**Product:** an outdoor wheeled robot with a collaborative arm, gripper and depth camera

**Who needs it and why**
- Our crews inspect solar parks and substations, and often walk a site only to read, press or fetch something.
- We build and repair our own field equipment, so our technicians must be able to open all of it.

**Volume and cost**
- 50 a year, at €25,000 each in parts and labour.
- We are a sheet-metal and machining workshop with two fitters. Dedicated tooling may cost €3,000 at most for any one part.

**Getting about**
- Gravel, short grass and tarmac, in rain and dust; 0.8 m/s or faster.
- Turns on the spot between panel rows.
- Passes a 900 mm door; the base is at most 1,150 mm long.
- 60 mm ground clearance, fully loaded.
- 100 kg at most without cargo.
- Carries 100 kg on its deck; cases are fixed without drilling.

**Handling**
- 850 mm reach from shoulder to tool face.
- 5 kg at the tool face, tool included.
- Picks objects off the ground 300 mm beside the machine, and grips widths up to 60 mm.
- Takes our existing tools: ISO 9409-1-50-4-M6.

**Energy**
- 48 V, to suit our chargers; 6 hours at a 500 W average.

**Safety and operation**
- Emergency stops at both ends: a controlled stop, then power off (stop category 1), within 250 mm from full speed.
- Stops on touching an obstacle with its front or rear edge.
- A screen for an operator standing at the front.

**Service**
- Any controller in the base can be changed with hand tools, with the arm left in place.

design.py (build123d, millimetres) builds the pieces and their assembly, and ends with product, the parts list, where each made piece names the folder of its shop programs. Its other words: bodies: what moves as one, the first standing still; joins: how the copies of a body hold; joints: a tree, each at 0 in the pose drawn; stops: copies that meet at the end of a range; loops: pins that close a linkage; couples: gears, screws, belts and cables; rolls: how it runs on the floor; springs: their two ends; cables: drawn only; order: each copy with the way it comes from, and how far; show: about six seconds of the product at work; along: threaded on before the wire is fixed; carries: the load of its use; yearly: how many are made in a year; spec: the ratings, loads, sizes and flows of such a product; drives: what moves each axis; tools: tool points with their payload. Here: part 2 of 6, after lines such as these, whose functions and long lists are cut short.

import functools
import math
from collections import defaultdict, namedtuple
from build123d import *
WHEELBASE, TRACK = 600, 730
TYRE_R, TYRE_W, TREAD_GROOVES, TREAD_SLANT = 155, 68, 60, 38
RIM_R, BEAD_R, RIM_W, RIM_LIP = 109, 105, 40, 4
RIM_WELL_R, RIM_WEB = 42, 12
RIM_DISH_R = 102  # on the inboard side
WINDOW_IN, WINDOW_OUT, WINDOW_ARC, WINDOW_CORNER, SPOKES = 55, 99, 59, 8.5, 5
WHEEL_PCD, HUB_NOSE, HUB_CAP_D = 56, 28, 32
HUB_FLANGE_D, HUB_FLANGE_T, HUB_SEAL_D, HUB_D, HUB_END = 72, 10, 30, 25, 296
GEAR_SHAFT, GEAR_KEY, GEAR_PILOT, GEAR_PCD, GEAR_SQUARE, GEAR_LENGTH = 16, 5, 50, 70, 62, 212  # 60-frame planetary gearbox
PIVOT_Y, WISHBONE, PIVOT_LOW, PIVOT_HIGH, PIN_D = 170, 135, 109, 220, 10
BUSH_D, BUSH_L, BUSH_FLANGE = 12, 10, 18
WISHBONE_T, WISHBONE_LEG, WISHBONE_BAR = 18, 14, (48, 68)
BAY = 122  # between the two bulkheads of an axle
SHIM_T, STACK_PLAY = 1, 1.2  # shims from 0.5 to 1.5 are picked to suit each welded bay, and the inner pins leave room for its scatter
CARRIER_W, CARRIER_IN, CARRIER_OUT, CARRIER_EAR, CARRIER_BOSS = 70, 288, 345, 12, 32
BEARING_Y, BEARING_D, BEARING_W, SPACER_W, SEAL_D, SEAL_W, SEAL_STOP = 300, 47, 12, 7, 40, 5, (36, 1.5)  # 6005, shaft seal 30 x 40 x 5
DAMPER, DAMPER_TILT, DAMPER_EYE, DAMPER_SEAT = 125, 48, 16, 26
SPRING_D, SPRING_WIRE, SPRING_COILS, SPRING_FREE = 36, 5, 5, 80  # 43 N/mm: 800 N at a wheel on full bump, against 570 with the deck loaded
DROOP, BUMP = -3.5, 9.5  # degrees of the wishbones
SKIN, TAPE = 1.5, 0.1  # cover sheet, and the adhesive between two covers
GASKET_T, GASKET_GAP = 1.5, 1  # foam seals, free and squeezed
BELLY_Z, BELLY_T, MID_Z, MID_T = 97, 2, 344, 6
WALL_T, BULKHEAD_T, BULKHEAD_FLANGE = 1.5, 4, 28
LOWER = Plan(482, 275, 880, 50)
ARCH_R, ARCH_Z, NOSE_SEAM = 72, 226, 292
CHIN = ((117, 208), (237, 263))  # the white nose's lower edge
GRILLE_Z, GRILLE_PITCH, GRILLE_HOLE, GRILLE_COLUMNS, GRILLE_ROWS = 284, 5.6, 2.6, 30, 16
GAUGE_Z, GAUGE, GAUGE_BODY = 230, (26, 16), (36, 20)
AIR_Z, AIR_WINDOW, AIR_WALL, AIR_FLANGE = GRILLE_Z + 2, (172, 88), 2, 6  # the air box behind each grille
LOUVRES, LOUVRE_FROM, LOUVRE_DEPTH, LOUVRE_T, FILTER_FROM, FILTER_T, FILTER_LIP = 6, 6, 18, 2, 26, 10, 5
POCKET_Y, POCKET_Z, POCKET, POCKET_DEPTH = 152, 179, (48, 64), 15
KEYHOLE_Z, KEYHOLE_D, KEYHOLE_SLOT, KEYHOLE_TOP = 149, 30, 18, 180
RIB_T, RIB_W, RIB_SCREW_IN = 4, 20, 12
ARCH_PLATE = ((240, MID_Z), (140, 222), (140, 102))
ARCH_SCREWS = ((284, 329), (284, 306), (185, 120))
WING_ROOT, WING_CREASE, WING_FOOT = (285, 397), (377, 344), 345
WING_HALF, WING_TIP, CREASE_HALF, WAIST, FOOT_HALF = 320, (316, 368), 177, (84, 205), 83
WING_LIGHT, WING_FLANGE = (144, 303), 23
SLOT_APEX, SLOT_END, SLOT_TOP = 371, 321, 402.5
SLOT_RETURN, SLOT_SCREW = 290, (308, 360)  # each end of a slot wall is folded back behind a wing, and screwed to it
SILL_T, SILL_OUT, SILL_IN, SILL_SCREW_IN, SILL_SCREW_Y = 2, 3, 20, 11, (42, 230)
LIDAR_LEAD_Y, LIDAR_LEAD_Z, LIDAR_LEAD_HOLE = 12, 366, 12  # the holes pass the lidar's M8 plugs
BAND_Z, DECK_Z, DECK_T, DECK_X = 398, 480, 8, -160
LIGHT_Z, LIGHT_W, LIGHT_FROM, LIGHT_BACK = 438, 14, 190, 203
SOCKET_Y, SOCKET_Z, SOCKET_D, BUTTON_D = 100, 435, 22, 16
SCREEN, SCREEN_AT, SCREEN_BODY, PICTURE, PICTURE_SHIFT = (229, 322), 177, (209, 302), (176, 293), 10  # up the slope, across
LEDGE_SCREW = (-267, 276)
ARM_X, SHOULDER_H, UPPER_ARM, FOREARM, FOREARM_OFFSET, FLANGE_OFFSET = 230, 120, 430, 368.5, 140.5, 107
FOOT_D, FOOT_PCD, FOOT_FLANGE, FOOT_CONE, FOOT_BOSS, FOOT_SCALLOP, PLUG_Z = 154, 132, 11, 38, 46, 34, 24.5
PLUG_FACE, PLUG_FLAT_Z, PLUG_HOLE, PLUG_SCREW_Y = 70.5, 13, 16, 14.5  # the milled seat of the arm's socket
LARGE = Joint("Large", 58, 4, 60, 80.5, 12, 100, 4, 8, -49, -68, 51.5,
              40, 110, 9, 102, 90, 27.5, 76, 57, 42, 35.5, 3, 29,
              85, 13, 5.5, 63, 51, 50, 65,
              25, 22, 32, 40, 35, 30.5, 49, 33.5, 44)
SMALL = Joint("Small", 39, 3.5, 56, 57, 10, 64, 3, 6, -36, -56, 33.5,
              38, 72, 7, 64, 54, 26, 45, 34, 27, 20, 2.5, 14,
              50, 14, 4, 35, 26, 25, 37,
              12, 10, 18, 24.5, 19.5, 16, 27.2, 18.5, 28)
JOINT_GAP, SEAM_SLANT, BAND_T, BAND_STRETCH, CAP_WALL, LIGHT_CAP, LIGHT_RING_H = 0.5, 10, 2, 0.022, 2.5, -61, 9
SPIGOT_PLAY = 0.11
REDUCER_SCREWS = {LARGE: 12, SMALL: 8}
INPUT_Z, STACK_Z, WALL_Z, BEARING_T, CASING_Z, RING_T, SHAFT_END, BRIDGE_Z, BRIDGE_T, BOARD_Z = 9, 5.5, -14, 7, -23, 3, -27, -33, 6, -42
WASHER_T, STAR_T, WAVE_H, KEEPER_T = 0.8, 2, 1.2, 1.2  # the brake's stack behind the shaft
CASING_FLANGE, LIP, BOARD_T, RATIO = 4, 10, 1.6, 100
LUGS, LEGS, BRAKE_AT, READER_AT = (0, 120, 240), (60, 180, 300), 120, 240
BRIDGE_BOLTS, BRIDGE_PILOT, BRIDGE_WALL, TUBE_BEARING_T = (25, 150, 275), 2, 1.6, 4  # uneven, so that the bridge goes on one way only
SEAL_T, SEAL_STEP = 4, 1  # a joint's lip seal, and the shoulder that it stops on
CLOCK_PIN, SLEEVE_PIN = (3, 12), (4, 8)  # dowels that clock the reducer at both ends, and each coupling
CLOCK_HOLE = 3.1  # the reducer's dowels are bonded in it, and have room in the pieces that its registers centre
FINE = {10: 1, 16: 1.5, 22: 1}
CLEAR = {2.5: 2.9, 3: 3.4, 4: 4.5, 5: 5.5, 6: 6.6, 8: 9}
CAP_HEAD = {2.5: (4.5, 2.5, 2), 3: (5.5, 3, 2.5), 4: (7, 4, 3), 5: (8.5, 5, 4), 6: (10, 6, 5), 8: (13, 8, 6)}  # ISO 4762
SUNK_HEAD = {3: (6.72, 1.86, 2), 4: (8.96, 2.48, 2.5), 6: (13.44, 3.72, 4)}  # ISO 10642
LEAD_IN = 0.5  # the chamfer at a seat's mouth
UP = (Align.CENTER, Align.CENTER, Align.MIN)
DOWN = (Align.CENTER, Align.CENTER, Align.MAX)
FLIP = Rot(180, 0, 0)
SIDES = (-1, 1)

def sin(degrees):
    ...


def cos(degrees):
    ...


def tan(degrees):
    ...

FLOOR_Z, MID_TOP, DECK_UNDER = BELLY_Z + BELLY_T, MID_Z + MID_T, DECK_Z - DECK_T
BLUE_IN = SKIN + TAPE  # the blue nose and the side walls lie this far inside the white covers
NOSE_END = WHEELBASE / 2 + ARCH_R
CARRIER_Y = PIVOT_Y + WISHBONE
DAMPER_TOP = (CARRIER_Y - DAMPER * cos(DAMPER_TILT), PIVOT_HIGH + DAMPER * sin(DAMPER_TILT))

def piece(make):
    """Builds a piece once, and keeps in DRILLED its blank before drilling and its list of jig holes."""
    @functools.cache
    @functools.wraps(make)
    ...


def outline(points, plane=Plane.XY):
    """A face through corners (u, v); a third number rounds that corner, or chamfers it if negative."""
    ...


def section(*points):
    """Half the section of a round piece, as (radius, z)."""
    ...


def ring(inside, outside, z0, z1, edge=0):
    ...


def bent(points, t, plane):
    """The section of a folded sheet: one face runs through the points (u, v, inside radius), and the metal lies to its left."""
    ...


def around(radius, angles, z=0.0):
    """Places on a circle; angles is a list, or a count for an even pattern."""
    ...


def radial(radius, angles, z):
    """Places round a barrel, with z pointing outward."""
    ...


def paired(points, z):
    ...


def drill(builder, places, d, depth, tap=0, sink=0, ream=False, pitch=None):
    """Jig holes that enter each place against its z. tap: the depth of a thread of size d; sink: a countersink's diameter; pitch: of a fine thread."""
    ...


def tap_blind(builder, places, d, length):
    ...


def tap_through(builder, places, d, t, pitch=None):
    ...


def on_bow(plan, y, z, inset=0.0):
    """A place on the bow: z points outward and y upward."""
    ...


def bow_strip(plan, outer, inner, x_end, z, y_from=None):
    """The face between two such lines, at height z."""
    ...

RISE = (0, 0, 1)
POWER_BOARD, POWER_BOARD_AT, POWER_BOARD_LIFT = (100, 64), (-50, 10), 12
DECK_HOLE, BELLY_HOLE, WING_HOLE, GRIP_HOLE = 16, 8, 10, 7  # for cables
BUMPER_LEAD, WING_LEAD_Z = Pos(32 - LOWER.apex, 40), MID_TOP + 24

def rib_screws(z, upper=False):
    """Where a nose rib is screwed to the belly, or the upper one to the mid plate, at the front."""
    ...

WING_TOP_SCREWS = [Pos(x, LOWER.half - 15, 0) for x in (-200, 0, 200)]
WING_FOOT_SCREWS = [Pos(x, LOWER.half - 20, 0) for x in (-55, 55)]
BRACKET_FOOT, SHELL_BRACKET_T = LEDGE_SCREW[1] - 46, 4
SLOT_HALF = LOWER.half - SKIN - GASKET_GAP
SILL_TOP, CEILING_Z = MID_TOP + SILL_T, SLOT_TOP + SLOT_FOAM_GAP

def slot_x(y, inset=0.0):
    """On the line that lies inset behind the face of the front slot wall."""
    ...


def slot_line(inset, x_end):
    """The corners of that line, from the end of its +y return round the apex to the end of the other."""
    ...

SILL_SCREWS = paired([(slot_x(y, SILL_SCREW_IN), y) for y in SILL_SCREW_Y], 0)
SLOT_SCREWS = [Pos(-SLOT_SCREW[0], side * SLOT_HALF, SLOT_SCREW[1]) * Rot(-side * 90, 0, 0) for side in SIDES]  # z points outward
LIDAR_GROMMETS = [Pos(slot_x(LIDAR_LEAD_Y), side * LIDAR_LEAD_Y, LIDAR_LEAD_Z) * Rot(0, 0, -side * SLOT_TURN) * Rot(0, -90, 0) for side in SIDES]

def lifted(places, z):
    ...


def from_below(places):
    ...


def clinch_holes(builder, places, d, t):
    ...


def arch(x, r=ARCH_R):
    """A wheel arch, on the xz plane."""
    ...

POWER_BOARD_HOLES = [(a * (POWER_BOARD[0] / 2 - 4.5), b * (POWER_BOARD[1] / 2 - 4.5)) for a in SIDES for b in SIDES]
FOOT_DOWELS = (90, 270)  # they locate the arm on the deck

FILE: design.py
@piece
def make_shell_bracket():
    """Stands on the mid plate and carries a ledge of the shell; y = 0 is the body's centre plane."""
    with BuildPart() as bracket:
        web, top = LEDGE_SCREW[1] - 26, DECK_Z - SKIN
        t = SHELL_BRACKET_T
        extrude(bent([(BRACKET_FOOT - 8, MID_TOP), (web, MID_TOP, t + 1), (web, top - t, t + 1), (LEDGE_SCREW[1] + 6, top - t)], t, Plane.YZ), 12, both=True)
        drill(bracket, [Pos(0, BRACKET_FOOT, MID_TOP + t)], CLEAR[4], t + 1)
        tap_through(bracket, [Pos(0, LEDGE_SCREW[1], top)], 4, t)
    return bracket.part


POCKET_PLACES = [on_bow(LOWER, side * POCKET_Y, POCKET_Z, BLUE_IN + SKIN) for side in SIDES]
KEYHOLE_PLACE = on_bow(LOWER, 0, KEYHOLE_Z, BLUE_IN + SKIN)
GAUGE_PLACE = on_bow(LOWER, 0, GAUGE_Z, BLUE_IN + SKIN)
AIR_PLACE = on_bow(LOWER, 0, AIR_Z, BLUE_IN + SKIN)


def window(size, corner, at):
    w, h = size[0] / 2, size[1] / 2
    return outline([(-w, -h, corner), (w, -h, corner), (w, h, corner), (-w, h, corner)], Plane(at))


@piece
def make_blue_nose(front):
    with BuildPart() as nose:
        extrude(bow_strip(LOWER, BLUE_IN, BLUE_IN + SKIN, -NOSE_END, BELLY_Z), MID_Z - BELLY_Z, dir=RISE)
        for at in POCKET_PLACES:
            extrude(window(POCKET, 6, at), 5, both=True, mode=Mode.SUBTRACT)
        extrude(window(AIR_WINDOW, 6, AIR_PLACE), 12, both=True, mode=Mode.SUBTRACT)  # behind the grille
        if front:
            extrude(window(GAUGE, 2, GAUGE_PLACE), 5, both=True, mode=Mode.SUBTRACT)
            with BuildSketch(Plane(KEYHOLE_PLACE)):
                Circle(KEYHOLE_D / 2)
                with Locations((0, (KEYHOLE_TOP - KEYHOLE_Z) / 2)):
                    SlotOverall(KEYHOLE_TOP - KEYHOLE_Z, KEYHOLE_SLOT, rotation=90)
            extrude(amount=5, both=True, mode=Mode.SUBTRACT)
    return nose.part


@piece
def make_nose_rib():
    with BuildPart() as rib:
        extrude(bow_strip(LOWER, BLUE_IN + SKIN, BLUE_IN + SKIN + RIB_W, -NOSE_END - 20, 0), RIB_T, dir=RISE)
        tap_through(rib, rib_screws(RIB_T) + rib_screws(RIB_T, True)[2:], 4, RIB_T)
    return rib.part


@piece
def make_white_nose(front):
    with BuildPart() as nose:
        extrude(bow_strip(LOWER, 0, SKIN, -NOSE_SEAM, CHIN[0][1]), MID_Z - CHIN[0][1], dir=RISE)
        for side in SIDES:
            edge = [*CHIN, (300, CHIN[1][1]), (300, CHIN[0][1])]
            extrude(outline([(side * y, z) for y, z in edge], Plane.YZ), -LOWER.apex, mode=Mode.SUBTRACT)
        extrude(arch(-WHEELBASE / 2), LOWER.half + 1, both=True, mode=Mode.SUBTRACT)
        if front:
            extrude(window((GAUGE[0] + 4, GAUGE[1] + 4), 3, GAUGE_PLACE), 6, both=True, mode=Mode.SUBTRACT)
            grid = [(column - (GRILLE_COLUMNS - 1) / 2, row - (GRILLE_ROWS - 1) / 2) for column in range(GRILLE_COLUMNS) for row in range(GRILLE_ROWS)]
            with Locations(*(on_bow(LOWER, u * GRILLE_PITCH, AIR_Z + v * GRILLE_PITCH) for u, v in grid if abs(u) + abs(v) <= 17)):
                Cylinder(GRILLE_HOLE / 2, 6, mode=Mode.SUBTRACT)
        else:  # air outlet
            for k in range(-6, 7):
                extrude(window((5, AIR_WINDOW[1] - 2), 2.5, on_bow(LOWER, 11 * k, AIR_Z)), 3, both=True, mode=Mode.SUBTRACT)
    return nose.part


@piece
def make_arch_plate():
    """Drawn for the rear wheel, centred on y = 0; turned over, it serves the front one."""
    with BuildPart() as plate:
        extrude(outline([(NOSE_SEAM - 0.4, ARCH_PLATE[-1][1]), (NOSE_SEAM - 0.4, MID_Z), *ARCH_PLATE], Plane.XZ), SKIN / 2, both=True)
        extrude(arch(WHEELBASE / 2), SKIN, both=True, mode=Mode.SUBTRACT)
        with BuildSketch(Plane.XZ), Locations(*ARCH_SCREWS):
            Circle(CLEAR[3] / 2)
        extrude(amount=SKIN, both=True, mode=Mode.SUBTRACT)
    return plate.part


WING_PITCH = math.degrees(math.atan2(WING_ROOT[1] - WING_CREASE[1], WING_CREASE[0] - WING_ROOT[0]))
WING_LEAN = math.degrees(math.atan2(WING_CREASE[0] - WING_FOOT, WING_CREASE[1] - BELLY_Z + SKIN))
WING_TOP = Plane((0, *WING_CREASE), x_dir=(-1, 0, 0), z_dir=(0, sin(WING_PITCH), cos(WING_PITCH)))
WING_LEG = Plane((0, *WING_CREASE), x_dir=(-1, 0, 0), z_dir=(0, cos(WING_LEAN), -sin(WING_LEAN)))
WING_LIGHT_PLACE = WING_LEG.location * Pos(0, (sum(WING_LIGHT) / 2 - WING_CREASE[1]) / cos(WING_LEAN))
WING_LIGHT_L = WING_LIGHT[1] - WING_LIGHT[0]


@piece
def make_wing():
    """The blue side panel on the +y side: it stands on the mid plate and hooks under the belly."""
    with BuildPart() as wing:
        ridge, under = WING_ROOT[1] + (WING_ROOT[0] - LOWER.half) * tan(WING_PITCH), BELLY_Z - SKIN
        profile = [(LOWER.half - 30, under), (WING_FOOT, under, 2), (*WING_CREASE, 2), (LOWER.half - SKIN, ridge + 0.8, 2), (LOWER.half - SKIN, MID_TOP + SKIN, 2), (LOWER.half - WING_FLANGE, MID_TOP + SKIN)]
        extrude(bent(profile, SKIN, Plane.YZ), WING_HALF, both=True)
        tip, waist = (WING_TIP[1] - WING_CREASE[1]) / sin(WING_PITCH), (WAIST[1] - WING_CREASE[1]) / cos(WING_LEAN)
        for end in SIDES:
            top = [(CREASE_HALF, -5), (CREASE_HALF, 2.5), (WING_HALF, tip - 2, 14), (WING_HALF, tip + 20), (340, tip + 20), (340, -5)]
            extrude(outline([(end * p[0], *p[1:]) for p in top], WING_TOP), 3, both=True, mode=Mode.SUBTRACT)
            leg = [(CREASE_HALF, 3), (CREASE_HALF, -2.5), (WAIST[0], waist + 8, 110), (FOOT_HALF, -240), (FOOT_HALF, -260), (340, -260), (340, 3)]
            extrude(outline([(end * p[0], *p[1:]) for p in leg], WING_LEG), 3, both=True, mode=Mode.SUBTRACT)
            with Locations((end * (FOOT_HALF + 150), LOWER.half, under)):
                Box(300, 200, 16, mode=Mode.SUBTRACT)
            with Locations((end * SLOT_SCREW[0], LOWER.half, SLOT_SCREW[1])):
                Cylinder(CLEAR[3] / 2, 6, rotation=(90, 0, 0), mode=Mode.SUBTRACT)
        extrude(window((LIGHT_W, WING_LIGHT_L), LIGHT_W / 2, WING_LIGHT_PLACE), 3, both=True, mode=Mode.SUBTRACT)
        for places, d in ((lifted(WING_TOP_SCREWS, MID_TOP), 4), (lifted(WING_FOOT_SCREWS, BELLY_Z), 3)):
            with Locations(*places):
                Cylinder(CLEAR[d] / 2, 6, mode=Mode.SUBTRACT)
        with Locations((0, LOWER.half, WING_LEAD_Z)):  # the light's lead
            Cylinder(WING_HOLE / 2, 6, rotation=(90, 0, 0), mode=Mode.SUBTRACT)
    return wing.part


@piece
def make_slot_wall():
    """The green wall behind a lidar, in one piece from wing to wing; drawn at the front."""
    with BuildPart() as wall:
        extrude(bent([(*p, 2 * (0 < k < 4)) for k, p in enumerate(slot_line(0, -SLOT_RETURN))], SKIN, Plane.XY.offset(SILL_TOP)), SLOT_TOP - SILL_TOP, dir=RISE)
        with Locations(*LIDAR_GROMMETS):
            Cylinder(LIDAR_LEAD_HOLE / 2, 4, mode=Mode.SUBTRACT)
        clinch_holes(wall, SLOT_SCREWS, 3, SKIN)
    return wall.part


@piece
def make_slot_sill():
    """The slot wall is seam welded to it; its tips end at the wings' flanges."""
    with BuildPart() as sill:
        tip, step = -WING_HALF - 0.3, LOWER.half - WING_FLANGE - 0.5
        half = [(slot_x(SLOT_HALF, -SILL_OUT), SLOT_HALF), (tip, SLOT_HALF), (tip, step), (slot_x(step, SILL_IN), step, 3)]
        corners = [(slot_x(0, -SILL_OUT), 0), *half, (slot_x(0, SILL_IN), 0), *[(p[0], -p[1], *p[2:]) for p in half[::-1]]]
        extrude(outline(corners, Plane.XY.offset(MID_TOP)), SILL_T, dir=RISE)
        with Locations(*lifted(SILL_SCREWS, SILL_TOP)):
            Hole(CLEAR[4] / 2)
    return sill.part


@piece
def make_corner_gasket():
    """Between a slot wall's return and a wing; the origin is on their screw, and y points down."""
    with BuildPart() as gasket:
        with BuildSketch():
            with Locations((0, SLOT_SCREW[1] - (SILL_TOP + 1.5 + WING_ROOT[1]) / 2)):
                RectangleRounded(2 * (SLOT_END - 3 - SLOT_SCREW[0]), WING_ROOT[1] - SILL_TOP - 1.5, 1)
            Circle(CLEAR[3] / 2, mode=Mode.SUBTRACT)
        extrude(amount=GASKET_T)
    return gasket.part


@piece
def make_air_box():
    """Bonded behind a grille to the blue nose, whose inner face touches z = 0. Overlapping blades throw rain back out through the lowest holes; the filter slides in behind them from above."""
    (wide, high), bow, back = AIR_WINDOW, LOWER.bow - BLUE_IN - SKIN - TAPE, FILTER_FROM + FILTER_T
    with BuildPart() as box:
        extrude(window((wide + 2 * (AIR_WALL + AIR_FLANGE), high + 2 * (AIR_WALL + AIR_FLANGE)), 4, Pos()), -LOUVRE_FROM - 1)
        with Locations((0, GAUGE_Z - AIR_Z)):
            Box(GAUGE_BODY[0] + 2, GAUGE_BODY[1], 40, mode=Mode.SUBTRACT)
        extrude(window((wide + 2 * AIR_WALL, high + 2 * AIR_WALL), 0, Pos()), -back - AIR_WALL)
        extrude(window(AIR_WINDOW, 0, Pos()), -back, mode=Mode.SUBTRACT)
        for k in range(LOUVRES):
            low = high * (k / LOUVRES - 0.5)
            run = min(LOUVRE_DEPTH, high / 2 - low)
            blade = [(low, -LOUVRE_FROM), (low + run, -LOUVRE_FROM - run), (low + run, -LOUVRE_FROM - run - LOUVRE_T), (low, -LOUVRE_FROM - LOUVRE_T)]
            extrude(outline(blade, Plane.YZ), wide / 2, both=True)
        with Locations((0, 0, -back)), GridLocations((wide - FILTER_LIP) / 3, 0, 3, 1):
            Box((wide - FILTER_LIP) / 3 - FILTER_LIP, high - 2 * FILTER_LIP, AIR_WALL, align=DOWN, mode=Mode.SUBTRACT)
        with Locations((0, high / 2, -FILTER_FROM)):
            Box(wide, 4 * AIR_WALL, FILTER_T, align=DOWN, mode=Mode.SUBTRACT)
        with Locations((0, 0, -bow - TAPE)):
            Cylinder(bow, 200, rotation=(90, 0, 0), mode=Mode.INTERSECT)
    return box.part


FILTER = (AIR_WINDOW[0], AIR_WINDOW[1] + AIR_WALL + 4, FILTER_T)  # it stands proud of the box, for the fingers


def socket_cup(size, corner, depth):
    """A printed cup whose flange follows the inside of the blue nose; the nose's inner face touches z = 0."""
    bow = LOWER.bow - BLUE_IN - SKIN - TAPE
    with BuildPart(mode=Mode.PRIVATE) as cup:
        extrude(window((size[0] + 16, size[1] + 16), corner + 8, Pos()), -3.5)
        extrude(window((size[0] + 5, size[1] + 5), corner + 2.5, Pos()), -depth - 2.5)
        extrude(window(size, corner, Pos()), -depth, mode=Mode.SUBTRACT)
        with Locations((0, 0, -bow - TAPE)):
            Cylinder(bow, 200, rotation=(90, 0, 0), mode=Mode.INTERSECT)
    return cup.part


@piece
def make_socket_pocket():
    with BuildPart() as pocket:
        add(socket_cup(POCKET, 6, POCKET_DEPTH))
        Hole(SOCKET_D / 2 + 0.2)
    return pocket.part


@piece
def make_charge_holder():
    with BuildPart() as holder:
        with Locations((0, 8, 0)):
            add(socket_cup((KEYHOLE_D + 6, 54), 12, POCKET_DEPTH))
        Hole(SOCKET_D / 2 + 0.2)
    return holder.part


SCREEN_DEPTH = 9
SCREEN_CLAMPS = [Pos(x, side * (SCREEN_BODY[1] / 2 - 8), -SCREEN_DEPTH) * Rot(0, 0, side * 90) * FLIP for x in (-60, 60) for side in SIDES]


@piece
def make_screen_clamp():
    """Screwed to the screen's back at the origin; its heel bears on the inside of the hood."""
    with BuildPart() as clamp:
        heel = SKIN + GASKET_GAP - SCREEN_DEPTH
        extrude(outline([(-7, 0), (10, 0), (10, heel), (18, heel), (18, 5, 2), (-7, 5, 2)], Plane.XZ), 9, both=True)
        Hole(CLEAR[4] / 2)
    return clamp.part


# =====================================================================================================================
# Wheels and suspension. A corner is drawn at x = 0 on the +y side; round pieces have z along the axle, measured as y.
# =====================================================================================================================
AXLE = Pos(0, 0, TYRE_R) * Rot(-90, 0, 0)
RIM_MID = TRACK / 2
HUB_FACE = RIM_MID - RIM_WEB / 2
INNER_LEG, OUTER_LEG = BAY / 2 - SHIM_T - 1.1, CARRIER_W / 2 + 1.1  # the faces that the bushes' flanges lie on
ALONG_X = Rot(0, 90, 0)
GEAR_SCREWS = (45, 135, 225, 315)
OUTER_BEARING_Y = BEARING_Y + BEARING_W + 2 * SPACER_W  # the bearings stand apart, for the side forces of skid steering
SEAL_END = CARRIER_OUT - SEAL_STOP[1]
# Diameter, from and to: the seats of the gearbox's pilot, the bearings and the seal
CARRIER_SEATS = ((GEAR_PILOT, CARRIER_IN, CARRIER_IN + 5), (BEARING_D, CARRIER_IN + 5, OUTER_BEARING_Y + BEARING_W), (SEAL_D, OUTER_BEARING_Y + BEARING_W, SEAL_END))
CIRCLIP = (23.9, 1.3, 1.2)  # DIN 471 25: groove, its width, and the clip's thickness
E_CLIP = (8, 1.05, 1)  # DIN 6799 8


@piece
def make_wishbone():
    """The inner pivot lies on the x axis, the outer one at y = WISHBONE."""
    with BuildPart() as arm:
        end, (near, far) = WISHBONE_T / 2, WISHBONE_BAR
        half = [(INNER_LEG - WISHBONE_LEG, near, 7), (INNER_LEG - WISHBONE_LEG, -end, 2), (INNER_LEG, -end, 2), (INNER_LEG, near - 4, 20),
                (OUTER_LEG + WISHBONE_LEG, far + 8, 20), (OUTER_LEG + WISHBONE_LEG, WISHBONE + end, 2), (OUTER_LEG, WISHBONE + end, 2), (OUTER_LEG, far, 7)]
        extrude(outline(half + [(-x, y, r) for x, y, r in half[::-1]]), end, both=True)
        for y, x in ((0, INNER_LEG), (WISHBONE, OUTER_LEG + WISHBONE_LEG)):
            drill(arm, [Pos(x, y, 0) * ALONG_X], BUSH_D, 2 * x + 1, ream=True)
    return arm.part


@piece
def make_hub_carrier():
    with BuildPart() as carrier:
        w, low, high, fork = CARRIER_W / 2, PIVOT_LOW - CARRIER_EAR, PIVOT_HIGH + CARRIER_EAR, DAMPER_EYE / 2 + 0.5
        ears = [(-w, low, 2), (w, low, 2), (w, high, 2), (fork, high, 2), (fork, PIVOT_HIGH - 20, 7), (-fork, PIVOT_HIGH - 20, 7), (-fork, high, 2), (-w, high, 2)]
        extrude(outline(ears, Plane.XZ.offset(-CARRIER_Y)), CARRIER_EAR, both=True)
        with Locations((0, CARRIER_Y, TYRE_R)):
            Box(CARRIER_W, CARRIER_Y - CARRIER_IN, 2 * CARRIER_BOSS, align=(Align.CENTER, Align.MAX, Align.CENTER))
        with Locations(AXLE * Pos(0, 0, CARRIER_Y)):
            Cylinder(CARRIER_BOSS - 3, CARRIER_OUT - CARRIER_Y, align=UP)
        seats = [p for d, y0, y1 in CARRIER_SEATS for p in ((d / 2 + LEAD_IN, y0), (d / 2, y0 + LEAD_IN), (d / 2, y1))]
        revolve(AXLE * section((0, CARRIER_IN), *seats, (SEAL_STOP[0] / 2, SEAL_END), (SEAL_STOP[0] / 2, CARRIER_OUT), (0, CARRIER_OUT)), Axis((0, 0, TYRE_R), (0, 1, 0)), mode=Mode.SUBTRACT)
        tap_blind(carrier, from_below([AXLE * at for at in around(GEAR_PCD / 2, GEAR_SCREWS, CARRIER_IN)]), 5, 12)
        drill(carrier, [Pos(w, CARRIER_Y, z) * ALONG_X for z in (PIVOT_LOW, PIVOT_HIGH)], PIN_D + 0.03, CARRIER_W + 1, ream=True)
    return carrier.part


INNER_SPAN, OUTER_SPAN, PIN_END = BAY + 2 * BULKHEAD_T + STACK_PLAY, 2 * (OUTER_LEG + WISHBONE_LEG), 4


@piece
def make_pivot_pin(span):
    with BuildPart() as pin:
        r, groove, a = PIN_D / 2, E_CLIP[0] / 2, span / 2 + 0.1
        half = [(r, a), (groove, a), (groove, a + E_CLIP[1]), (r, a + E_CLIP[1]), (r, span / 2 + PIN_END, -0.6), (0, span / 2 + PIN_END)]
        revolve(section(*[(p[0], -p[1], *p[2:]) for p in half[::-1]], *half), Axis.Z)
    return pin.part


YOKE_T, YOKE_H = 20, 28


@piece
def make_damper_yoke():
    """Welded between the bulkheads round the damper's upper eye, so that the pin is only sheared; y points away from the damper."""
    with BuildPart() as yoke:
        end, fork, r = BAY / 2, DAMPER_EYE / 2 + 0.5, YOKE_T / 2
        half = [(fork, r + 4, 5.2), (fork, -r, -0.8), (end, -r), (end, r), (20, YOKE_H, 20)]
        extrude(outline(half + [(-p[0], *p[1:]) for p in half[::-1]]), r, both=True)
        drill(yoke, [turn * Pos(end, 0, 0) * ALONG_X for turn in (Pos(), Rot(0, 180, 0))], PIN_D + 0.1, end - fork + 1)
    return yoke.part


@piece
def make_bearing_spacer():
    with BuildPart() as spacer:
        revolve(ring(BEARING_D - 5, BEARING_D - 0.1, 0, SPACER_W, 0.3), Axis.Z)
    return spacer.part


@piece
def make_inner_spacer():
    """Passes the press force from one inner ring to the other."""
    with BuildPart() as spacer:
        revolve(ring(HUB_D + 0.2, HUB_D + 4, 0, 2 * SPACER_W, 0.3), Axis.Z)
    return spacer.part


KEYWAY_TO = GEAR_SHAFT / 2 + 2.3  # DIN 6885, key 5 x 5
HUB_TIP = HUB_FACE + RIM_WEB / 2


@piece
def make_hub():
    with BuildPart() as hub:
        seat, bore, shoulder = HUB_D / 2 + 0.005, GEAR_SHAFT / 2, OUTER_BEARING_Y + BEARING_W
        revolve(section((bore, HUB_END, -0.5), (seat, HUB_END, -0.5), (seat, BEARING_Y - CIRCLIP[1]), (CIRCLIP[0] / 2, BEARING_Y - CIRCLIP[1]), (CIRCLIP[0] / 2, BEARING_Y),
                        (seat, BEARING_Y), (seat, shoulder), (HUB_SEAL_D / 2, shoulder, -0.5), (HUB_SEAL_D / 2, HUB_FACE - HUB_FLANGE_T, 3),
                        (HUB_FLANGE_D / 2, HUB_FACE - HUB_FLANGE_T, -0.5), (HUB_FLANGE_D / 2, HUB_FACE, -0.5), (HUB_NOSE / 2 - 0.03, HUB_FACE),
                        (HUB_NOSE / 2 - 0.03, HUB_TIP, -0.8), (bore, HUB_TIP, -0.5)), Axis.Z)
        with Locations((KEYWAY_TO / 2, 0, HUB_END)):
            Box(KEYWAY_TO, GEAR_KEY, HUB_TIP - HUB_END, align=UP, mode=Mode.SUBTRACT)
        tap_through(hub, around(WHEEL_PCD / 2, SPOKES, HUB_FACE), 6, HUB_FLANGE_T)
    return hub.part


@piece
def make_rim():
    with BuildPart() as rim:
        w, web = RIM_W / 2, RIM_WEB / 2
        halves = {side: [(HUB_NOSE / 2, web, -0.8), (well, web, 3), (well, w, -1), (RIM_R, w, 2), (RIM_R, w - RIM_LIP), (BEAD_R, w - RIM_LIP)]
                  for side, well in ((-1, RIM_DISH_R), (1, RIM_WELL_R))}
        revolve(section(*[(p[0], RIM_MID + side * p[1], *p[2:]) for side in SIDES for p in halves[side][::-side]]), Axis.Z)
        with BuildSketch(mode=Mode.PRIVATE) as eye:
            Circle(WINDOW_OUT)
            with Locations((WINDOW_IN + WINDOW_ARC, 0)):
                Circle(WINDOW_ARC, mode=Mode.INTERSECT)
            fillet([v for v in eye.vertices() if abs(v.Y) > 1], WINDOW_CORNER)
        for at in around(0, SPOKES, RIM_MID):
            extrude(at * eye.sketch, w, both=True, mode=Mode.SUBTRACT)
        drill(rim, around(WHEEL_PCD / 2, SPOKES, RIM_MID + web), CLEAR[6], RIM_WEB + 1)
    return rim.part


@piece
def make_hub_cap():
    with BuildPart() as cap:
        plug, web, face = HUB_NOSE / 2 + 0.04, RIM_MID + RIM_WEB / 2, RIM_MID + RIM_W / 2
        revolve(section((0, HUB_TIP + 0.5), (plug, HUB_TIP + 0.5, -0.6), (plug, web), (HUB_CAP_D / 2, web, -0.3), (HUB_CAP_D / 2, face, 2), (0, face)), Axis.Z)
    return cap.part


@piece
def make_tyre():
    with BuildPart() as tyre:
        lip = RIM_W / 2 - RIM_LIP
        half = [(BEAD_R + 0.05, lip), (RIM_R, lip), (RIM_R, RIM_W / 2), (RIM_R + 16, TYRE_W / 2 + 1.5, 22), (TYRE_R - 7, TYRE_W / 2 - 1.5, 13)]
        revolve(section(*[(p[0], RIM_MID - p[1], *p[2:]) for p in half], (TYRE_R + 2.4, RIM_MID, 60), *[(p[0], RIM_MID + p[1], *p[2:]) for p in half[::-1]]), Axis.Z)
        with BuildPart(mode=Mode.PRIVATE) as groove:  # one groove from shoulder to shoulder; slanted both ways, they leave diamonds
            floor = [(TYRE_R - 14, -39), (TYRE_R + 4, 0, 80), (TYRE_R - 14, 39), (TYRE_R + 2, 39), (TYRE_R + 2, -39)]
            extrude(outline(floor, Plane.XZ), 0.5, both=True)
        with Locations(*(at * Rot(side * TREAD_SLANT, 0, 0) for at in around(0, TREAD_GROOVES, RIM_MID) for side in SIDES)):
            add(groove.part, mode=Mode.SUBTRACT)
    return tyre.part


def damper_length(angle):
    return math.hypot(PIVOT_Y + WISHBONE * cos(angle) - DAMPER_TOP[0], PIVOT_HIGH + WISHBONE * sin(angle) - DAMPER_TOP[1])


# The damper's z runs from its lower eye to its upper one; its piston ends the travel both ways, on elastomer buffers that are not drawn
DAMPER_PLACE = Pos(0, CARRIER_Y, PIVOT_HIGH) * Rot(90 - DAMPER_TILT, 0, 0)
PISTON_Z, PISTON_T, PISTON_D, DAMPER_ROD, DAMPER_D, DAMPER_NECK, RETAINER_T = 60, 5, 16, 8, 24, 14, 4
STRETCH, SQUEEZE = damper_length(DROOP) - DAMPER, DAMPER - damper_length(BUMP)


def damper_eye(z, way):
    with Locations((0, 0, z)):
        Cylinder(10, DAMPER_EYE, rotation=(0, 90, 0))
        Cylinder(DAMPER_NECK / 2, DAMPER_SEAT - RETAINER_T, align=UP if way > 0 else DOWN)
        Cylinder(PIN_D / 2 + 0.04, DAMPER_EYE, rotation=(0, 90, 0), mode=Mode.SUBTRACT)


@piece
def make_damper_rod():
    with BuildPart() as rod:
        damper_eye(0, 1)
        revolve(section((0, DAMPER_SEAT - RETAINER_T), (DAMPER_ROD / 2 + 1.5, DAMPER_SEAT - RETAINER_T), (DAMPER_ROD / 2, DAMPER_SEAT - RETAINER_T + 1.5), (DAMPER_ROD / 2, PISTON_Z), (PISTON_D / 2, PISTON_Z), (PISTON_D / 2, PISTON_Z + PISTON_T), (0, PISTON_Z + PISTON_T)), Axis.Z)
    return rod.part

@piece
def make_damper_body():
    with BuildPart() as body:
        damper_eye(DAMPER, -1)
        with Locations((0, 0, DAMPER - DAMPER_SEAT)):
            Cylinder(SPRING_D / 2 + 1, RETAINER_T, align=UP)
        low, high, gland, bore = PISTON_Z - STRETCH, PISTON_Z + PISTON_T + SQUEEZE, DAMPER_ROD / 2 + 0.04, PISTON_D / 2 + 0.04
        revolve(section((gland, low - 7), (DAMPER_D / 2, low - 7, -1), (DAMPER_D / 2, DAMPER - DAMPER_SEAT), (0, DAMPER - DAMPER_SEAT), (0, high), (bore, high), (bore, low), (gland, low)), Axis.Z)
    return body.part


@piece
def make_spring_retainer():
    """Slides over the rod under the spring, and sinks onto the cone above the eye."""
    with BuildPart() as retainer:
        seat, slot = DAMPER_SEAT - RETAINER_T, DAMPER_ROD + 0.2
        with BuildSketch(Plane.XY.offset(seat)):
            Circle(SPRING_D / 2 + 1)
            with Locations((SPRING_D / 2, 0)):
                SlotCenterToCenter(SPRING_D, slot, mode=Mode.SUBTRACT)
        extrude(amount=RETAINER_T)
        drill(retainer, [Pos(0, 0, seat) * FLIP], slot + 0.3, RETAINER_T + 1, sink=DAMPER_ROD + 3.2)
    return retainer.part


SPRING_FITTED = DAMPER - 2 * DAMPER_SEAT


@piece
def make_spring():
    with BuildPart() as spring:
        revolve(ring(SPRING_D - 2 * SPRING_WIRE, SPRING_D, 0, SPRING_FITTED), Axis.Z)
    return spring.part


GEAR_FLANGE_T, GEARBOX_L, GEAR_SHAFT_L, GEAR_KEY_L = 8, 84, 46, 36


@piece
def make_gear_motor():
    with BuildPart() as motor:
        with Locations((0, 0, CARRIER_IN)):
            Cylinder(GEAR_PILOT / 2 - 0.01, 5, align=UP)
            Cylinder(GEAR_SQUARE / 2 - 1, GEARBOX_L, align=DOWN)
        extrude(window((GEAR_SQUARE, GEAR_SQUARE), 4, Pos(0, 0, CARRIER_IN)), -GEAR_FLANGE_T)
        a = GEAR_SQUARE / 2 - 1
        extrude(outline([(a, a, -17), (-a, a, -17), (-a, -a, -17), (a, -a, -17)], Plane.XY.offset(CARRIER_IN - GEARBOX_L)), GEARBOX_L - GEAR_LENGTH)
        with Locations(*around(GEAR_PCD / 2, GEAR_SCREWS, CARRIER_IN)):
            Cylinder(CLEAR[5] / 2, GEAR_FLANGE_T, align=DOWN, mode=Mode.SUBTRACT)
        with Locations((0, 0, CARRIER_IN + 5)):
            Cylinder(GEAR_SHAFT / 2 + 0.04, 26, align=DOWN, mode=Mode.SUBTRACT)
    return motor.part


@piece
def make_gear_shaft():
    with BuildPart() as shaft:
        revolve(section((0, CARRIER_IN - 20.5), (GEAR_SHAFT / 2 - 0.012, CARRIER_IN - 20.5), (GEAR_SHAFT / 2 - 0.012, CARRIER_IN + GEAR_SHAFT_L, -0.8), (0, CARRIER_IN + GEAR_SHAFT_L)), Axis.Z)
        extrude(window((GEAR_KEY - 0.02, GEAR_KEY_L), GEAR_KEY / 2 - 0.01, Pos(0, 0, CARRIER_IN + GEAR_SHAFT_L - 2 - GEAR_KEY_L / 2) * Rot(0, 90, 90)), KEYWAY_TO - 0.3)
    return shaft.part


# =====================================================================================================================
# Arm
# =====================================================================================================================
def sleeve_r(j):
    return j.r - 0.5 - BAND_T


def spigot_r(j):
    return (j.spigot - SPIGOT_PLAY) / 2


def shoulder_x(j):
    """Where a stub's sleeve begins."""
    return j.stub - j.sleeve


def output_z(j):
    return j.end + 1


def lip_z(j):
    """The underside of the ring in the housing that the reducer is screwed to."""
    return j.seat - CASING_FLANGE - LIP


def seam_plane(j):
    return Plane((0, 0, j.seam), x_dir=(cos(SEAM_SLANT), 0, -sin(SEAM_SLANT)), z_dir=(sin(SEAM_SLANT), 0, cos(SEAM_SLANT)))


def lug_places(j, lift=0.0):
    """The three cap screws, on the seam."""
    return [Pos(j.lug_r * cos(a), j.lug_r * sin(a), j.seam - j.lug_r * cos(a) * tan(SEAM_SLANT) - lift) for a in LUGS]


def coupling(j, radius):
    """The ring of radial screws, seen from a sleeve's mouth with z pointing into the sleeve."""
    return radial(radius, [360 * (k + 0.5) / j.screws for k in range(j.screws)], j.sleeve / 2)


def stub_mouth(j):
    return Pos(j.stub, 0, 0) * Rot(0, -90, 0)


def clock_place(j, radius, z):
    """A dowel's place between the first two screws of a ring."""
    return around(radius, [180 / REDUCER_SCREWS[j]], z)


def drill_sleeve(builder, j, mouth):
    wall = sleeve_r(j) - j.spigot / 2
    drill(builder, [mouth * at for at in coupling(j, sleeve_r(j))], CLEAR[j.screw], wall + 1, sink=round(SUNK_HEAD[j.screw][0] + 0.4, 1))
    drill(builder, [mouth * at for at in radial(sleeve_r(j), 1, j.sleeve / 2)], SLEEVE_PIN[0] + 0.03, wall + 1, ream=True)


SPIGOT_PIN_IN = 3.5  # how far a coupling's dowel stands in the spigot


def drill_spigot(builder, j, mouths):
    """The blind hole for the dowel, which lies loose under the band and is drawn with a magnet."""
    drill(builder, [mouth * at for mouth in mouths for at in radial(spigot_r(j), 1, j.sleeve / 2)], SLEEVE_PIN[0] + 0.03, SPIGOT_PIN_IN + 0.1, ream=True)


def mouth_lead_in(r, at, past, way=1):
    """A bore's last corners, as (radius, place along its axis): chamfered at its mouth, and running on past it."""
    return [(r, at - way * LEAD_IN), (r + LEAD_IN, at), (r + LEAD_IN, at + way * past)]


def housing_outside(j, stock=0.0):
    """The housing's skin; with stock, as it is cast."""
    with BuildPart(mode=Mode.PRIVATE) as skin:
        with Locations((0, 0, j.end + stock)):
            Cylinder(j.r, 140, align=DOWN)
        split(bisect_by=seam_plane(j).offset(-stock))
        stub = [(0, 0), (0, j.r - 1), (shoulder_x(j), j.r - 1), (shoulder_x(j), sleeve_r(j)), (j.stub, sleeve_r(j), -0.5), (j.stub, 0)]
        revolve(outline([*stub[:2], (j.stub + stock, j.r - 1), (j.stub + stock, 0)] if stock else stub), Axis.X)
    return skin.part


def housing_room(j, stock=0.0, past=1.0):
    """The housing's hollow, running past its three mouths; with stock, as it is cored."""
    room, lip, seat, socket = j.r - j.wall, j.body / 2 + 2 - stock, j.flange_d / 2 - stock, j.spigot / 2 - stock
    ledge, rear, throat = j.seat - CASING_FLANGE + stock, j.seam - 11 - past, j.spigot / 2 - 3
    side = [(j.stub + past, socket)] if stock else [(x, r) for r, x in mouth_lead_in(socket, j.stub, past)]
    front = [(seat, j.end + past)] if stock else [(seat, j.end - SEAL_T), (seat + SEAL_STEP, j.end - SEAL_T), *mouth_lead_in(seat + SEAL_STEP, j.end, past)]
    with BuildPart(mode=Mode.PRIVATE) as hollow:
        revolve(outline([(0, 0), (0, room - 1), (shoulder_x(j) - 8, room - 1), (shoulder_x(j) - 3, throat), (shoulder_x(j) + stock, throat),
                         (shoulder_x(j) + stock, socket), *side, (j.stub + past, 0)]), Axis.X)
        with Locations((0, 0, lip_z(j) - 5)):  # the barrel's wall runs on behind the lip
            Cylinder(j.r - 0.5, j.r, align=UP, mode=Mode.SUBTRACT)
        revolve(section((0, rear), (room, rear), (room, lip_z(j) - 6), (lip, lip_z(j) + stock - 1), (lip, ledge), (seat, ledge), *front, (0, j.end + past)), Axis.Z)
        for a, at in zip(LUGS, lug_places(j)):
            extrude(window((16, 8), 3.9, at * Rot(0, 0, a) * Pos(4, 0, 11)), -15, mode=Mode.SUBTRACT)
    return hollow.part


@piece
def make_housing(j):
    with BuildPart() as housing:
        add(housing_outside(j))
        add(housing_room(j), mode=Mode.SUBTRACT)
        tap_blind(housing, around(j.pcd / 2, REDUCER_SCREWS[j], j.seat - CASING_FLANGE), j.screw, 8)
        drill(housing, clock_place(j, j.pcd / 2, j.seat - CASING_FLANGE), CLOCK_HOLE, 5)
        tap_blind(housing, from_below(lug_places(j, 0.3)), 3, 7)
        drill_sleeve(housing, j, stub_mouth(j))
    return housing.part


CAP_GRIP, CAP_STOP = 4.5, 5.6  # of a cap screw, from its seat to the seam; across the boss round it


@piece
def make_cap(j, end):
    with BuildPart() as cap:
        dish, inner = 0.7 * j.r, j.r - CAP_WALL
        crown = [(0, end + 1.2), (dish - 3, end + 1.2), (dish, end), (j.r, end, 7)] if end == j.cap else [(0, end), (j.r, end)]
        revolve(section(*crown, (j.r, j.seam + 15), (inner, j.seam + 15), (inner, end + CAP_WALL + 0.7, 4), (0, end + CAP_WALL + 0.7)), Axis.Z)
        with Locations(*around(j.lug_r - 0.3, LUGS, end + CAP_WALL + 0.5)):
            Cylinder(4.3, j.seam + 12 - end, align=UP)
        split(bisect_by=seam_plane(j).offset(-GASKET_GAP), keep=Keep.BOTTOM)
        with Locations(*lug_places(j)):  # the screws draw these against the housing, which sets the gasket's squeeze
            Cylinder(CAP_STOP / 2, 4)
        split(bisect_by=seam_plane(j), keep=Keep.BOTTOM)
        with Locations(*lug_places(j, CAP_GRIP)):
            Cylinder(3.1, 30, align=DOWN, mode=Mode.SUBTRACT)
            Cylinder(CLEAR[3] / 2, 8, align=UP, mode=Mode.SUBTRACT)
        if end != j.cap:  # the pause key's lead, and two notches to prise the light ring off
            Hole(4)
            with Locations(*around(j.r, (60, 300), end)):
                Box(6, 8, 1.2, align=UP, mode=Mode.SUBTRACT)
    return cap.part


@piece
def make_gasket(j):
    """Lies on the slanted seam, whose plane is z = 0."""
    with BuildPart() as gasket:
        with BuildSketch() as seam:
            for r, mode in ((j.r - 0.15, Mode.ADD), (j.r - j.wall, Mode.SUBTRACT)):
                Ellipse(r / cos(SEAM_SLANT), r, mode=mode)
            with Locations(*((j.lug_r * cos(a) / cos(SEAM_SLANT), j.lug_r * sin(a)) for a in LUGS)):
                Circle(4.4)
                fillet([v for v in seam.vertices() if sum(v in e.vertices() for e in seam.edges()) > 1], 2)
                Circle(CAP_STOP / 2, mode=Mode.SUBTRACT)
        extrude(amount=-GASKET_T)
    return gasket.part


LIGHT_BUTTON_D = 55


@piece
def make_light_ring():
    with BuildPart() as light:
        face = LIGHT_CAP - LIGHT_RING_H
        revolve(section((LIGHT_BUTTON_D / 2, LIGHT_CAP, -0.8), (LIGHT_BUTTON_D / 2, face), (SMALL.r, face, 6), (SMALL.r, LIGHT_CAP)), Axis.Z)
    return light.part


def band_wall(j):
    """Before it is stretched over its sleeve."""
    return round(BAND_T + BAND_STRETCH * sleeve_r(j), 1)


@piece
def make_band(j):
    """The rubber band over a ring of coupling screws, seen from the sleeve's mouth."""
    with BuildPart() as band:
        revolve(ring(2 * (sleeve_r(j) + BAND_T - band_wall(j)), 2 * (sleeve_r(j) + BAND_T), 0, j.sleeve), Axis.Z)
    return band.part


def lead_r(j):
    """Where the motor's leads run back to the board."""
    return j.stator / 2 - 2.7


@piece
def make_motor_casing(j):
    """The rotor bearing's seat is H6 and runs through: the outer ring slides in it, and the reducer's input alone locates the shaft."""
    with BuildPart() as casing:
        outer, flange, bore, seat = j.body / 2 + 1.98, j.flange_d / 2 - 0.1, j.stator / 2 + 0.025, j.bearing_d / 2 + 0.005
        step, rim = j.seat - j.depth - 0.5, STACK_Z - j.stack
        revolve(section((j.body / 2, j.seat, -0.5), (j.body / 2, step), (bore, step, -0.5), (bore, rim), (bore - 1.5, rim), (bore - 1.5, WALL_Z), (seat, WALL_Z, -0.5),
                        (seat, CASING_Z, -0.5), (j.body / 2 - 0.04, CASING_Z, -0.4), (j.body / 2 - 0.04, CASING_Z + BRIDGE_PILOT), (outer, CASING_Z + BRIDGE_PILOT, -0.3),
                        (outer, j.seat - CASING_FLANGE), (flange, j.seat - CASING_FLANGE, -0.3), (flange, j.seat, -0.3)), Axis.Z)
        drill(casing, around(j.pcd / 2, REDUCER_SCREWS[j], j.seat), CLEAR[j.screw] - 0.2, CASING_FLANGE + 0.2)
        drill(casing, clock_place(j, j.pcd / 2, j.seat), CLOCK_HOLE, CASING_FLANGE + 0.2)
        tap_blind(casing, from_below(around(j.leg_r, BRIDGE_BOLTS, CASING_Z)), 3, 6.5)
        drill(casing, from_below(around(lead_r(j), 1, CASING_Z)), MOTOR_GUARD[0] + 0.1, WALL_Z - CASING_Z + 0.2)
    return casing.part


@piece
def make_rotor_shaft(j):
    with BuildPart() as shaft:
        cup, front, magnets, seat = max(j.input + 5, j.rotor + 4) / 2, INPUT_Z + 2.5, j.rotor / 2 - 0.015, j.bearing / 2 + 0.005
        revolve(section((j.hollow / 2, SHAFT_END, -0.3), (seat - 0.03, SHAFT_END, -0.4), (seat - 0.03, WALL_Z - BEARING_T - 1), (seat, WALL_Z - BEARING_T), (seat, WALL_Z), (magnets, WALL_Z), (magnets, STACK_Z + 2),
                        (cup, STACK_Z + 2), (cup, front, -0.3), (j.input / 2, front, -0.3), (j.input / 2, INPUT_Z), (j.hollow / 2, INPUT_Z, -0.3)), Axis.Z)
        half = (INPUT_Z - SHAFT_END) / 2 + 0.5
        drill(shaft, around(j.input_pcd / 2, 3, INPUT_Z) + from_below(around(j.input_pcd / 2, 3, SHAFT_END)), CLEAR[j.input_screw], half)
    return shaft.part


# The brake's star lies between a bronze washer and a wave spring. It holds three times the arm's load, and slips if the pin drops at speed.
STAR_Z = SHAFT_END - WASHER_T
WAVE_Z, STAR_SCREW_Z = STAR_Z - STAR_T - WAVE_H, STAR_Z - 1.4


@piece
def make_brake_washer(j):
    with BuildPart() as washer:
        with BuildSketch(Plane.XY.offset(STAR_Z)):
            Circle(j.star_root)
            Circle(j.hollow / 2, mode=Mode.SUBTRACT)
            with PolarLocations(j.input_pcd / 2, 3):
                Circle(CLEAR[j.input_screw] / 2, mode=Mode.SUBTRACT)
        extrude(amount=WASHER_T)
    return washer.part


@piece
def make_brake_hub(j):
    with BuildPart() as hub:
        r, rim, back, recess = j.star_hub / 2, j.star_root - 0.4, WAVE_Z - KEEPER_T, (j.input_pcd + CAP_HEAD[j.input_screw][0]) / 2 + 0.25
        revolve(section((j.hollow / 2, STAR_Z), (r, STAR_Z, -0.3), (r, WAVE_Z), (rim, WAVE_Z), (rim, back), (recess, back), (recess, STAR_SCREW_Z), (j.hollow / 2, STAR_SCREW_Z)), Axis.Z)
        drill(hub, around(j.input_pcd / 2, 3, STAR_Z), CLEAR[j.input_screw], STAR_Z - STAR_SCREW_Z + 0.2)
    return hub.part


@piece
def make_brake_star(j):
    with BuildPart() as star:
        root = j.star_root
        point = [(root, -20, 0), (root, -6, 1), (j.star_r, -4, 0.5), (j.star_r, 4, 0.5), (root, 6, 1), (root, 20, 0)]
        extrude(outline([(r * cos(a + 60 * k), r * sin(a + 60 * k), f) for k in range(6) for r, a, f in point], Plane.XY.offset(STAR_Z)), -STAR_T)
        Hole(j.star_hub / 2 + 0.15)
    return star.part


SOLENOID_D, SOLENOID_L, SOLENOID_NOSE = 10, 10, 6
READER = (6, 9, 3.4)  # an encoder's reader
MOTOR_GUARD, ENCODER_GUARD = (4, 3.6, 18), (6.4, 6, 12)  # the tubes that lead the wires past the star; the wider one passes a 4-way JST SH plug
ENCODER_LANE_R = {LARGE: 39.8, SMALL: 23.3}
MOTOR_WINDOW, MOTOR_WINDOW_R = {LARGE: (7, 14.5), SMALL: (8.5, 10.5)}, {LARGE: 39.5, SMALL: 21.5}  # the bridge comes off over the motor's plug
BRIDGE_BACK, BRIDGE_FLOOR = BRIDGE_Z - BRIDGE_T, BRIDGE_Z - TUBE_BEARING_T
BRIDGE_SEAT, BRIDGE_BOSS = BRIDGE_BACK + 1.7, 6.6  # under its own screws' heads; round the board's screws


def brake_place(j):
    return around(j.pin_r, [BRAKE_AT], BRIDGE_BACK)[0]


def encoder_ring_d(j, output):
    return (j.tube + 0.05, j.tube + 10) if output else (j.bearing, j.bearing + 7)


def reader_place(j, output):
    """Each reader looks at the rim of its ring across a gap of 0.5."""
    r = encoder_ring_d(j, output)[1] / 2 + 0.5 + READER[0] / 2
    return around(r, [READER_AT], BRIDGE_FLOOR if output else CASING_Z)[0] * FLIP


def motor_guard_place(j):
    return Pos(lead_r(j), 0, BRIDGE_BACK)


def encoder_guard_place(j):
    return around(ENCODER_LANE_R[j], [READER_AT], BRIDGE_BACK)[0]


def bridge_section(j):
    """As it leaves the lathe, before its back is milled down between the bosses."""
    seat, pilot, outer, rim, recess = j.tube_bearing / 2, j.body / 2, j.body / 2 + BRIDGE_WALL, CASING_Z + BRIDGE_PILOT, encoder_ring_d(j, True)[1] / 2 + 1
    return section((seat, BRIDGE_FLOOR), (seat, BRIDGE_Z, -0.3), (pilot, BRIDGE_Z), (pilot, rim, -0.3), (outer, rim), (outer, BOARD_Z), (recess, BOARD_Z), (recess, BRIDGE_FLOOR))


@piece
def make_bridge(j):
    """A cup on the motor casing's pilot. It takes the brake pin's load, and carries the wire tube's bearing, the output encoder's reader and the board."""
    with BuildPart() as bridge:
        revolve(bridge_section(j), Axis.Z)
        with BuildSketch(Plane.XY.offset(BOARD_Z)):
            Circle(j.r)
            with Locations(*around(j.leg_r, LEGS)):
                Circle(BRIDGE_BOSS / 2, mode=Mode.SUBTRACT)
        extrude(amount=BRIDGE_BACK - BOARD_Z, mode=Mode.SUBTRACT)
        extrude(window((READER[0] + 3, READER[1] + 0.1), 1.6, reader_place(j, True) * Pos(-1.45, 0)), BRIDGE_T, mode=Mode.SUBTRACT)
        extrude(window(MOTOR_WINDOW[j], 1.6, Pos(MOTOR_WINDOW_R[j], 0, BRIDGE_BACK)), BRIDGE_T, mode=Mode.SUBTRACT)
        with Locations(*around(j.leg_r, BRIDGE_BOLTS, BRIDGE_SEAT)):
            Cylinder(3.1, BRIDGE_T, align=DOWN, mode=Mode.SUBTRACT)
        drill(bridge, from_below(around(j.leg_r, BRIDGE_BOLTS, BRIDGE_SEAT)), CLEAR[3], BRIDGE_Z - BRIDGE_SEAT + 1)
        drill(bridge, from_below([encoder_guard_place(j)]), ENCODER_GUARD[0] + 0.1, BRIDGE_T + 1)
        tap_through(bridge, from_below(around(j.leg_r, LEGS, BOARD_Z)), 3, BRIDGE_Z - BOARD_Z)
        tap_through(bridge, from_below([brake_place(j)]), SOLENOID_NOSE, BRIDGE_T)
    return bridge.part


SOLENOID_HOLE_R = {LARGE: 33.5, SMALL: 19}  # where the board is cut out for the solenoid


def board_holes(j):
    """In the board's own plane, which is the joint's turned over: x, y and diameter."""
    spots = [(j.leg_r, a, 3.2) for a in LEGS] + [(SOLENOID_HOLE_R[j], BRAKE_AT, SOLENOID_D + 1.5), (0, 0, j.tube)]
    return [(r * cos(a), -r * sin(a), d) for r, a, d in spots]


NOTCH_W = 4.4


def board_notches(j):
    """Open to the rim, so that the board lifts off its unplugged leads: the radius of each one's round end, and its angle in the board's plane."""
    return [(lead_r(j), 0), (ENCODER_LANE_R[j], -READER_AT)]


# Where each lead is plugged into the board: radius and angle in the joint. Supply and bus pass on through the stub and through the wire tube.
# Supply and motor have keyed headers that lie flat and open toward the rim: XT30PW and MR30PW in the large joints, Micro-Fit 3.0 in the small ones. The rest are JST SH.
TERMINALS = {
    LARGE: {"stub supply": (20, -30), "tube supply": (20, 30), "stub bus": (24, 78), "tube bus": (21, 160), "motor": (22, 270), "brake": (34, 90), "rotor encoder": (37, 218), "output encoder": (27, 214)},
    SMALL: {"stub supply": (13.5, -30), "tube supply": (13.5, 30), "stub bus": (14.5, 82), "tube bus": (13, 160), "motor": (13.5, 270), "brake": (22, 86), "rotor encoder": (23, 211), "output encoder": (15, 208)},
}
POLES = {"stub supply": 2, "tube supply": 2, "motor": 3}
POLE_PITCH, POLE_HOLE = {LARGE: {2: 5, 3: 3.5}, SMALL: {2: 3, 3: 3}}, {LARGE: 1.9, SMALL: 1.02}
HEADER_PEG, HEADER_PEG_AHEAD = 3, 4.32  # Micro-Fit 3.0
SIGNAL_PITCH = 1  # JST SH; the brake takes the outer two of three poles
BOARD_PLACE = Pos(0, 0, BOARD_Z) * FLIP


def terminal(j, name, core=0):
    """On the board's face, in the joint's coordinates."""
    (r, angle), poles = TERMINALS[j][name], POLES.get(name, 1)
    return (Rot(0, 0, angle) * Pos(r, (core - (poles - 1) / 2) * POLE_PITCH[j].get(poles, 0), BOARD_Z - BOARD_T)).position


@piece
def make_driver_board(j):
    with BuildPart() as board:
        Cylinder(j.board_r, BOARD_T, align=UP)
        for x, y, d in board_holes(j):
            with Locations((x, y)):
                Hole(d / 2)
        with BuildSketch():
            for r, angle in board_notches(j):
                with Locations(*around(j.board_r, [angle])):
                    SlotCenterToCenter(2 * (j.board_r - r), NOTCH_W)
            for name, poles in POLES.items():
                with Locations(*((pin.X, -pin.Y) for pin in (terminal(j, name, core) for core in range(poles)))):
                    Circle(POLE_HOLE[j] / 2)
                if j is SMALL:
                    with Locations(*around(TERMINALS[j][name][0] + HEADER_PEG_AHEAD, [-TERMINALS[j][name][1]])):
                        Circle(HEADER_PEG / 2)
        extrude(amount=BOARD_T, mode=Mode.SUBTRACT)
    return board.part


@piece
def make_power_board():
    with BuildPart() as board:
        extrude(window(POWER_BOARD, 3, Pos()), BOARD_T)
        with Locations(*POWER_BOARD_HOLES):
            Hole(1.6)
    return board.part


def web_z(j):
    """The face of the output ring that its screws bear on."""
    return output_z(j) + j.screw + 3


def tube_end(j):
    """The shoulder in the output ring that the wire tube is drawn against."""
    return web_z(j) - 2


@piece
def make_output_ring(j):
    with BuildPart() as out:
        face, top, skirt, spigot, pocket = output_z(j), j.end + JOINT_GAP + j.sleeve, j.end - 4.5, spigot_r(j), j.output_pcd / 2 + j.screw + 0.5
        revolve(section((j.tube / 2 + 0.01, face, -0.4), (j.output / 2, face), (j.output / 2, face - 2, -0.3), (j.body / 2 + 1, face - 2), (j.body / 2 + 1, skirt), (spigot, skirt, -0.5),
                        (spigot, top, -0.8), (pocket, top, -0.3), (pocket, web_z(j)), (j.tube_thread / 2 + 0.15, web_z(j), -0.3), (j.tube_thread / 2 + 0.15, tube_end(j)), (j.tube / 2 + 0.01, tube_end(j))), Axis.Z)
        drill(out, around(j.output_pcd / 2, REDUCER_SCREWS[j], web_z(j)), CLEAR[j.screw], j.screw + 4)
        tap_blind(out, [Pos(0, 0, j.end + JOINT_GAP) * at for at in coupling(j, spigot)], j.screw, 8)
        drill(out, clock_place(j, j.output_pcd / 2, web_z(j)), CLOCK_HOLE, j.screw + 4)
        drill_spigot(out, j, [Pos(0, 0, j.end + JOINT_GAP)])
    return out.part


HOLLOW_SCREW_L, HOLLOW_SCREW_HEAD, HOLLOW_SCREW = 8, 2.5, {LARGE: (17, 27), SMALL: (7, 13)}  # bore and key


@piece
def make_wire_tube(j):
    """Brings the output's angle back to the encoder. Its rear end runs in a ball bearing; its front end sits in the output ring, on a hollow screw."""
    with BuildPart() as tube:
        bore, outer, seat, spigot, rear = (j.tube_thread - FINE[j.tube_thread]) / 2, j.tube / 2 + 0.5, j.tube / 2 + 0.005, j.tube / 2 - 0.005, BOARD_Z + 1
        revolve(section((bore, rear), (seat, rear, -0.3), (seat, BRIDGE_Z), (outer, BRIDGE_Z), (outer, output_z(j) - 1), (spigot, output_z(j) - 1), (spigot, tube_end(j), -0.2), (bore, tube_end(j))), Axis.Z)
        tap_blind(tube, [Pos(0, 0, tube_end(j))], j.tube_thread, HOLLOW_SCREW_L)
    return tube.part


FOOT_TOP = SHOULDER_H - LARGE.end - JOINT_GAP
FOOT_MOUTH = Pos(0, 0, FOOT_TOP) * FLIP
FOOT_BOLTS = (45, 135, 225, 315)
FOOT_ROOM, SCALLOP_R = LARGE.spigot / 2 - 3, (FOOT_PCD + FOOT_SCALLOP) / 2 - 7
FOOT_RECESS = FOOT_ROOM + 7  # for the gasket on the deck
PLUG_PLACE = Pos(PLUG_FACE, 0, PLUG_Z) * ALONG_X
PLUG_SCREWS = paired([(0, PLUG_SCREW_Y)], 0)


def foot_outside(stock=0.0):
    """The foot's skin: a drafted cone with two bosses and four scallops; with stock, as it is cast."""
    j, r = LARGE, FOOT_D / 2
    neck = FOOT_TOP - j.sleeve
    top = [(j.r - 1, FOOT_TOP + stock)] if stock else [(j.r - 0.7, neck), (sleeve_r(j), neck), (sleeve_r(j), FOOT_TOP, -0.5)]
    with BuildPart(mode=Mode.PRIVATE) as skin:
        revolve(section((0, -stock), (r + 0.03 * stock, -stock), (r - 0.35, FOOT_FLANGE, 3), (r - 6, FOOT_FLANGE + 1.5, 4), (j.r - 0.45, FOOT_CONE, 12), *top, (0, FOOT_TOP + stock)), Axis.Z)
        extrude(window((FOOT_D - 8, FOOT_BOSS), 4, Pos(0, 0, 1)), FOOT_CONE - 3, taper=2)
        with Locations(*around(SCALLOP_R, FOOT_BOLTS, FOOT_FLANGE + 0.5 + 0.8 * stock)):
            Cone(FOOT_SCALLOP / 2, FOOT_SCALLOP / 2 + 1.2, 60, align=UP, mode=Mode.SUBTRACT)
    return skin.part


@piece
def make_foot():
    with BuildPart() as foot:
        add(foot_outside())
        neck = FOOT_TOP - LARGE.sleeve
        revolve(section((0, 0), (FOOT_RECESS, 0), (FOOT_RECESS, GASKET_GAP), (FOOT_ROOM, GASKET_GAP), (FOOT_ROOM, neck),
                        (LARGE.spigot / 2, neck), *mouth_lead_in(LARGE.spigot / 2, FOOT_TOP, 1), (0, FOOT_TOP + 1)), Axis.Z, mode=Mode.SUBTRACT)
        with Locations((PLUG_FACE, 0, PLUG_FLAT_Z)):
            Box(10, FOOT_D, FOOT_CONE, align=(Align.MIN, Align.CENTER, Align.MIN), mode=Mode.SUBTRACT)
        drill(foot, from_below(around(FOOT_PCD / 2, FOOT_BOLTS)), CLEAR[8], FOOT_FLANGE + 3)
        drill(foot, from_below(around(FOOT_PCD / 2, FOOT_DOWELS)), 6.03, 7, ream=True)
        drill_sleeve(foot, LARGE, FOOT_MOUTH)
        drill(foot, [PLUG_PLACE], PLUG_HOLE, PLUG_FACE - FOOT_ROOM + 3)
        tap_blind(foot, [PLUG_PLACE * at for at in PLUG_SCREWS], 3, 8)
    return foot.part


@piece
def make_foot_gasket():
    with BuildPart() as gasket:
        with BuildSketch():
            Circle(FOOT_RECESS - 0.5)
            Circle(FOOT_ROOM + 0.5, mode=Mode.SUBTRACT)
        extrude(amount=GASKET_T)
    return gasket.part


UPPER_L = UPPER_ARM - 2 * shoulder_x(LARGE)
UPPER_WALL = 3.5
UPPER_ENDS = [Pos(0, 0, LARGE.sleeve) * FLIP, Pos(0, 0, UPPER_L - LARGE.sleeve)]  # the mouths of the two sleeves that it enters
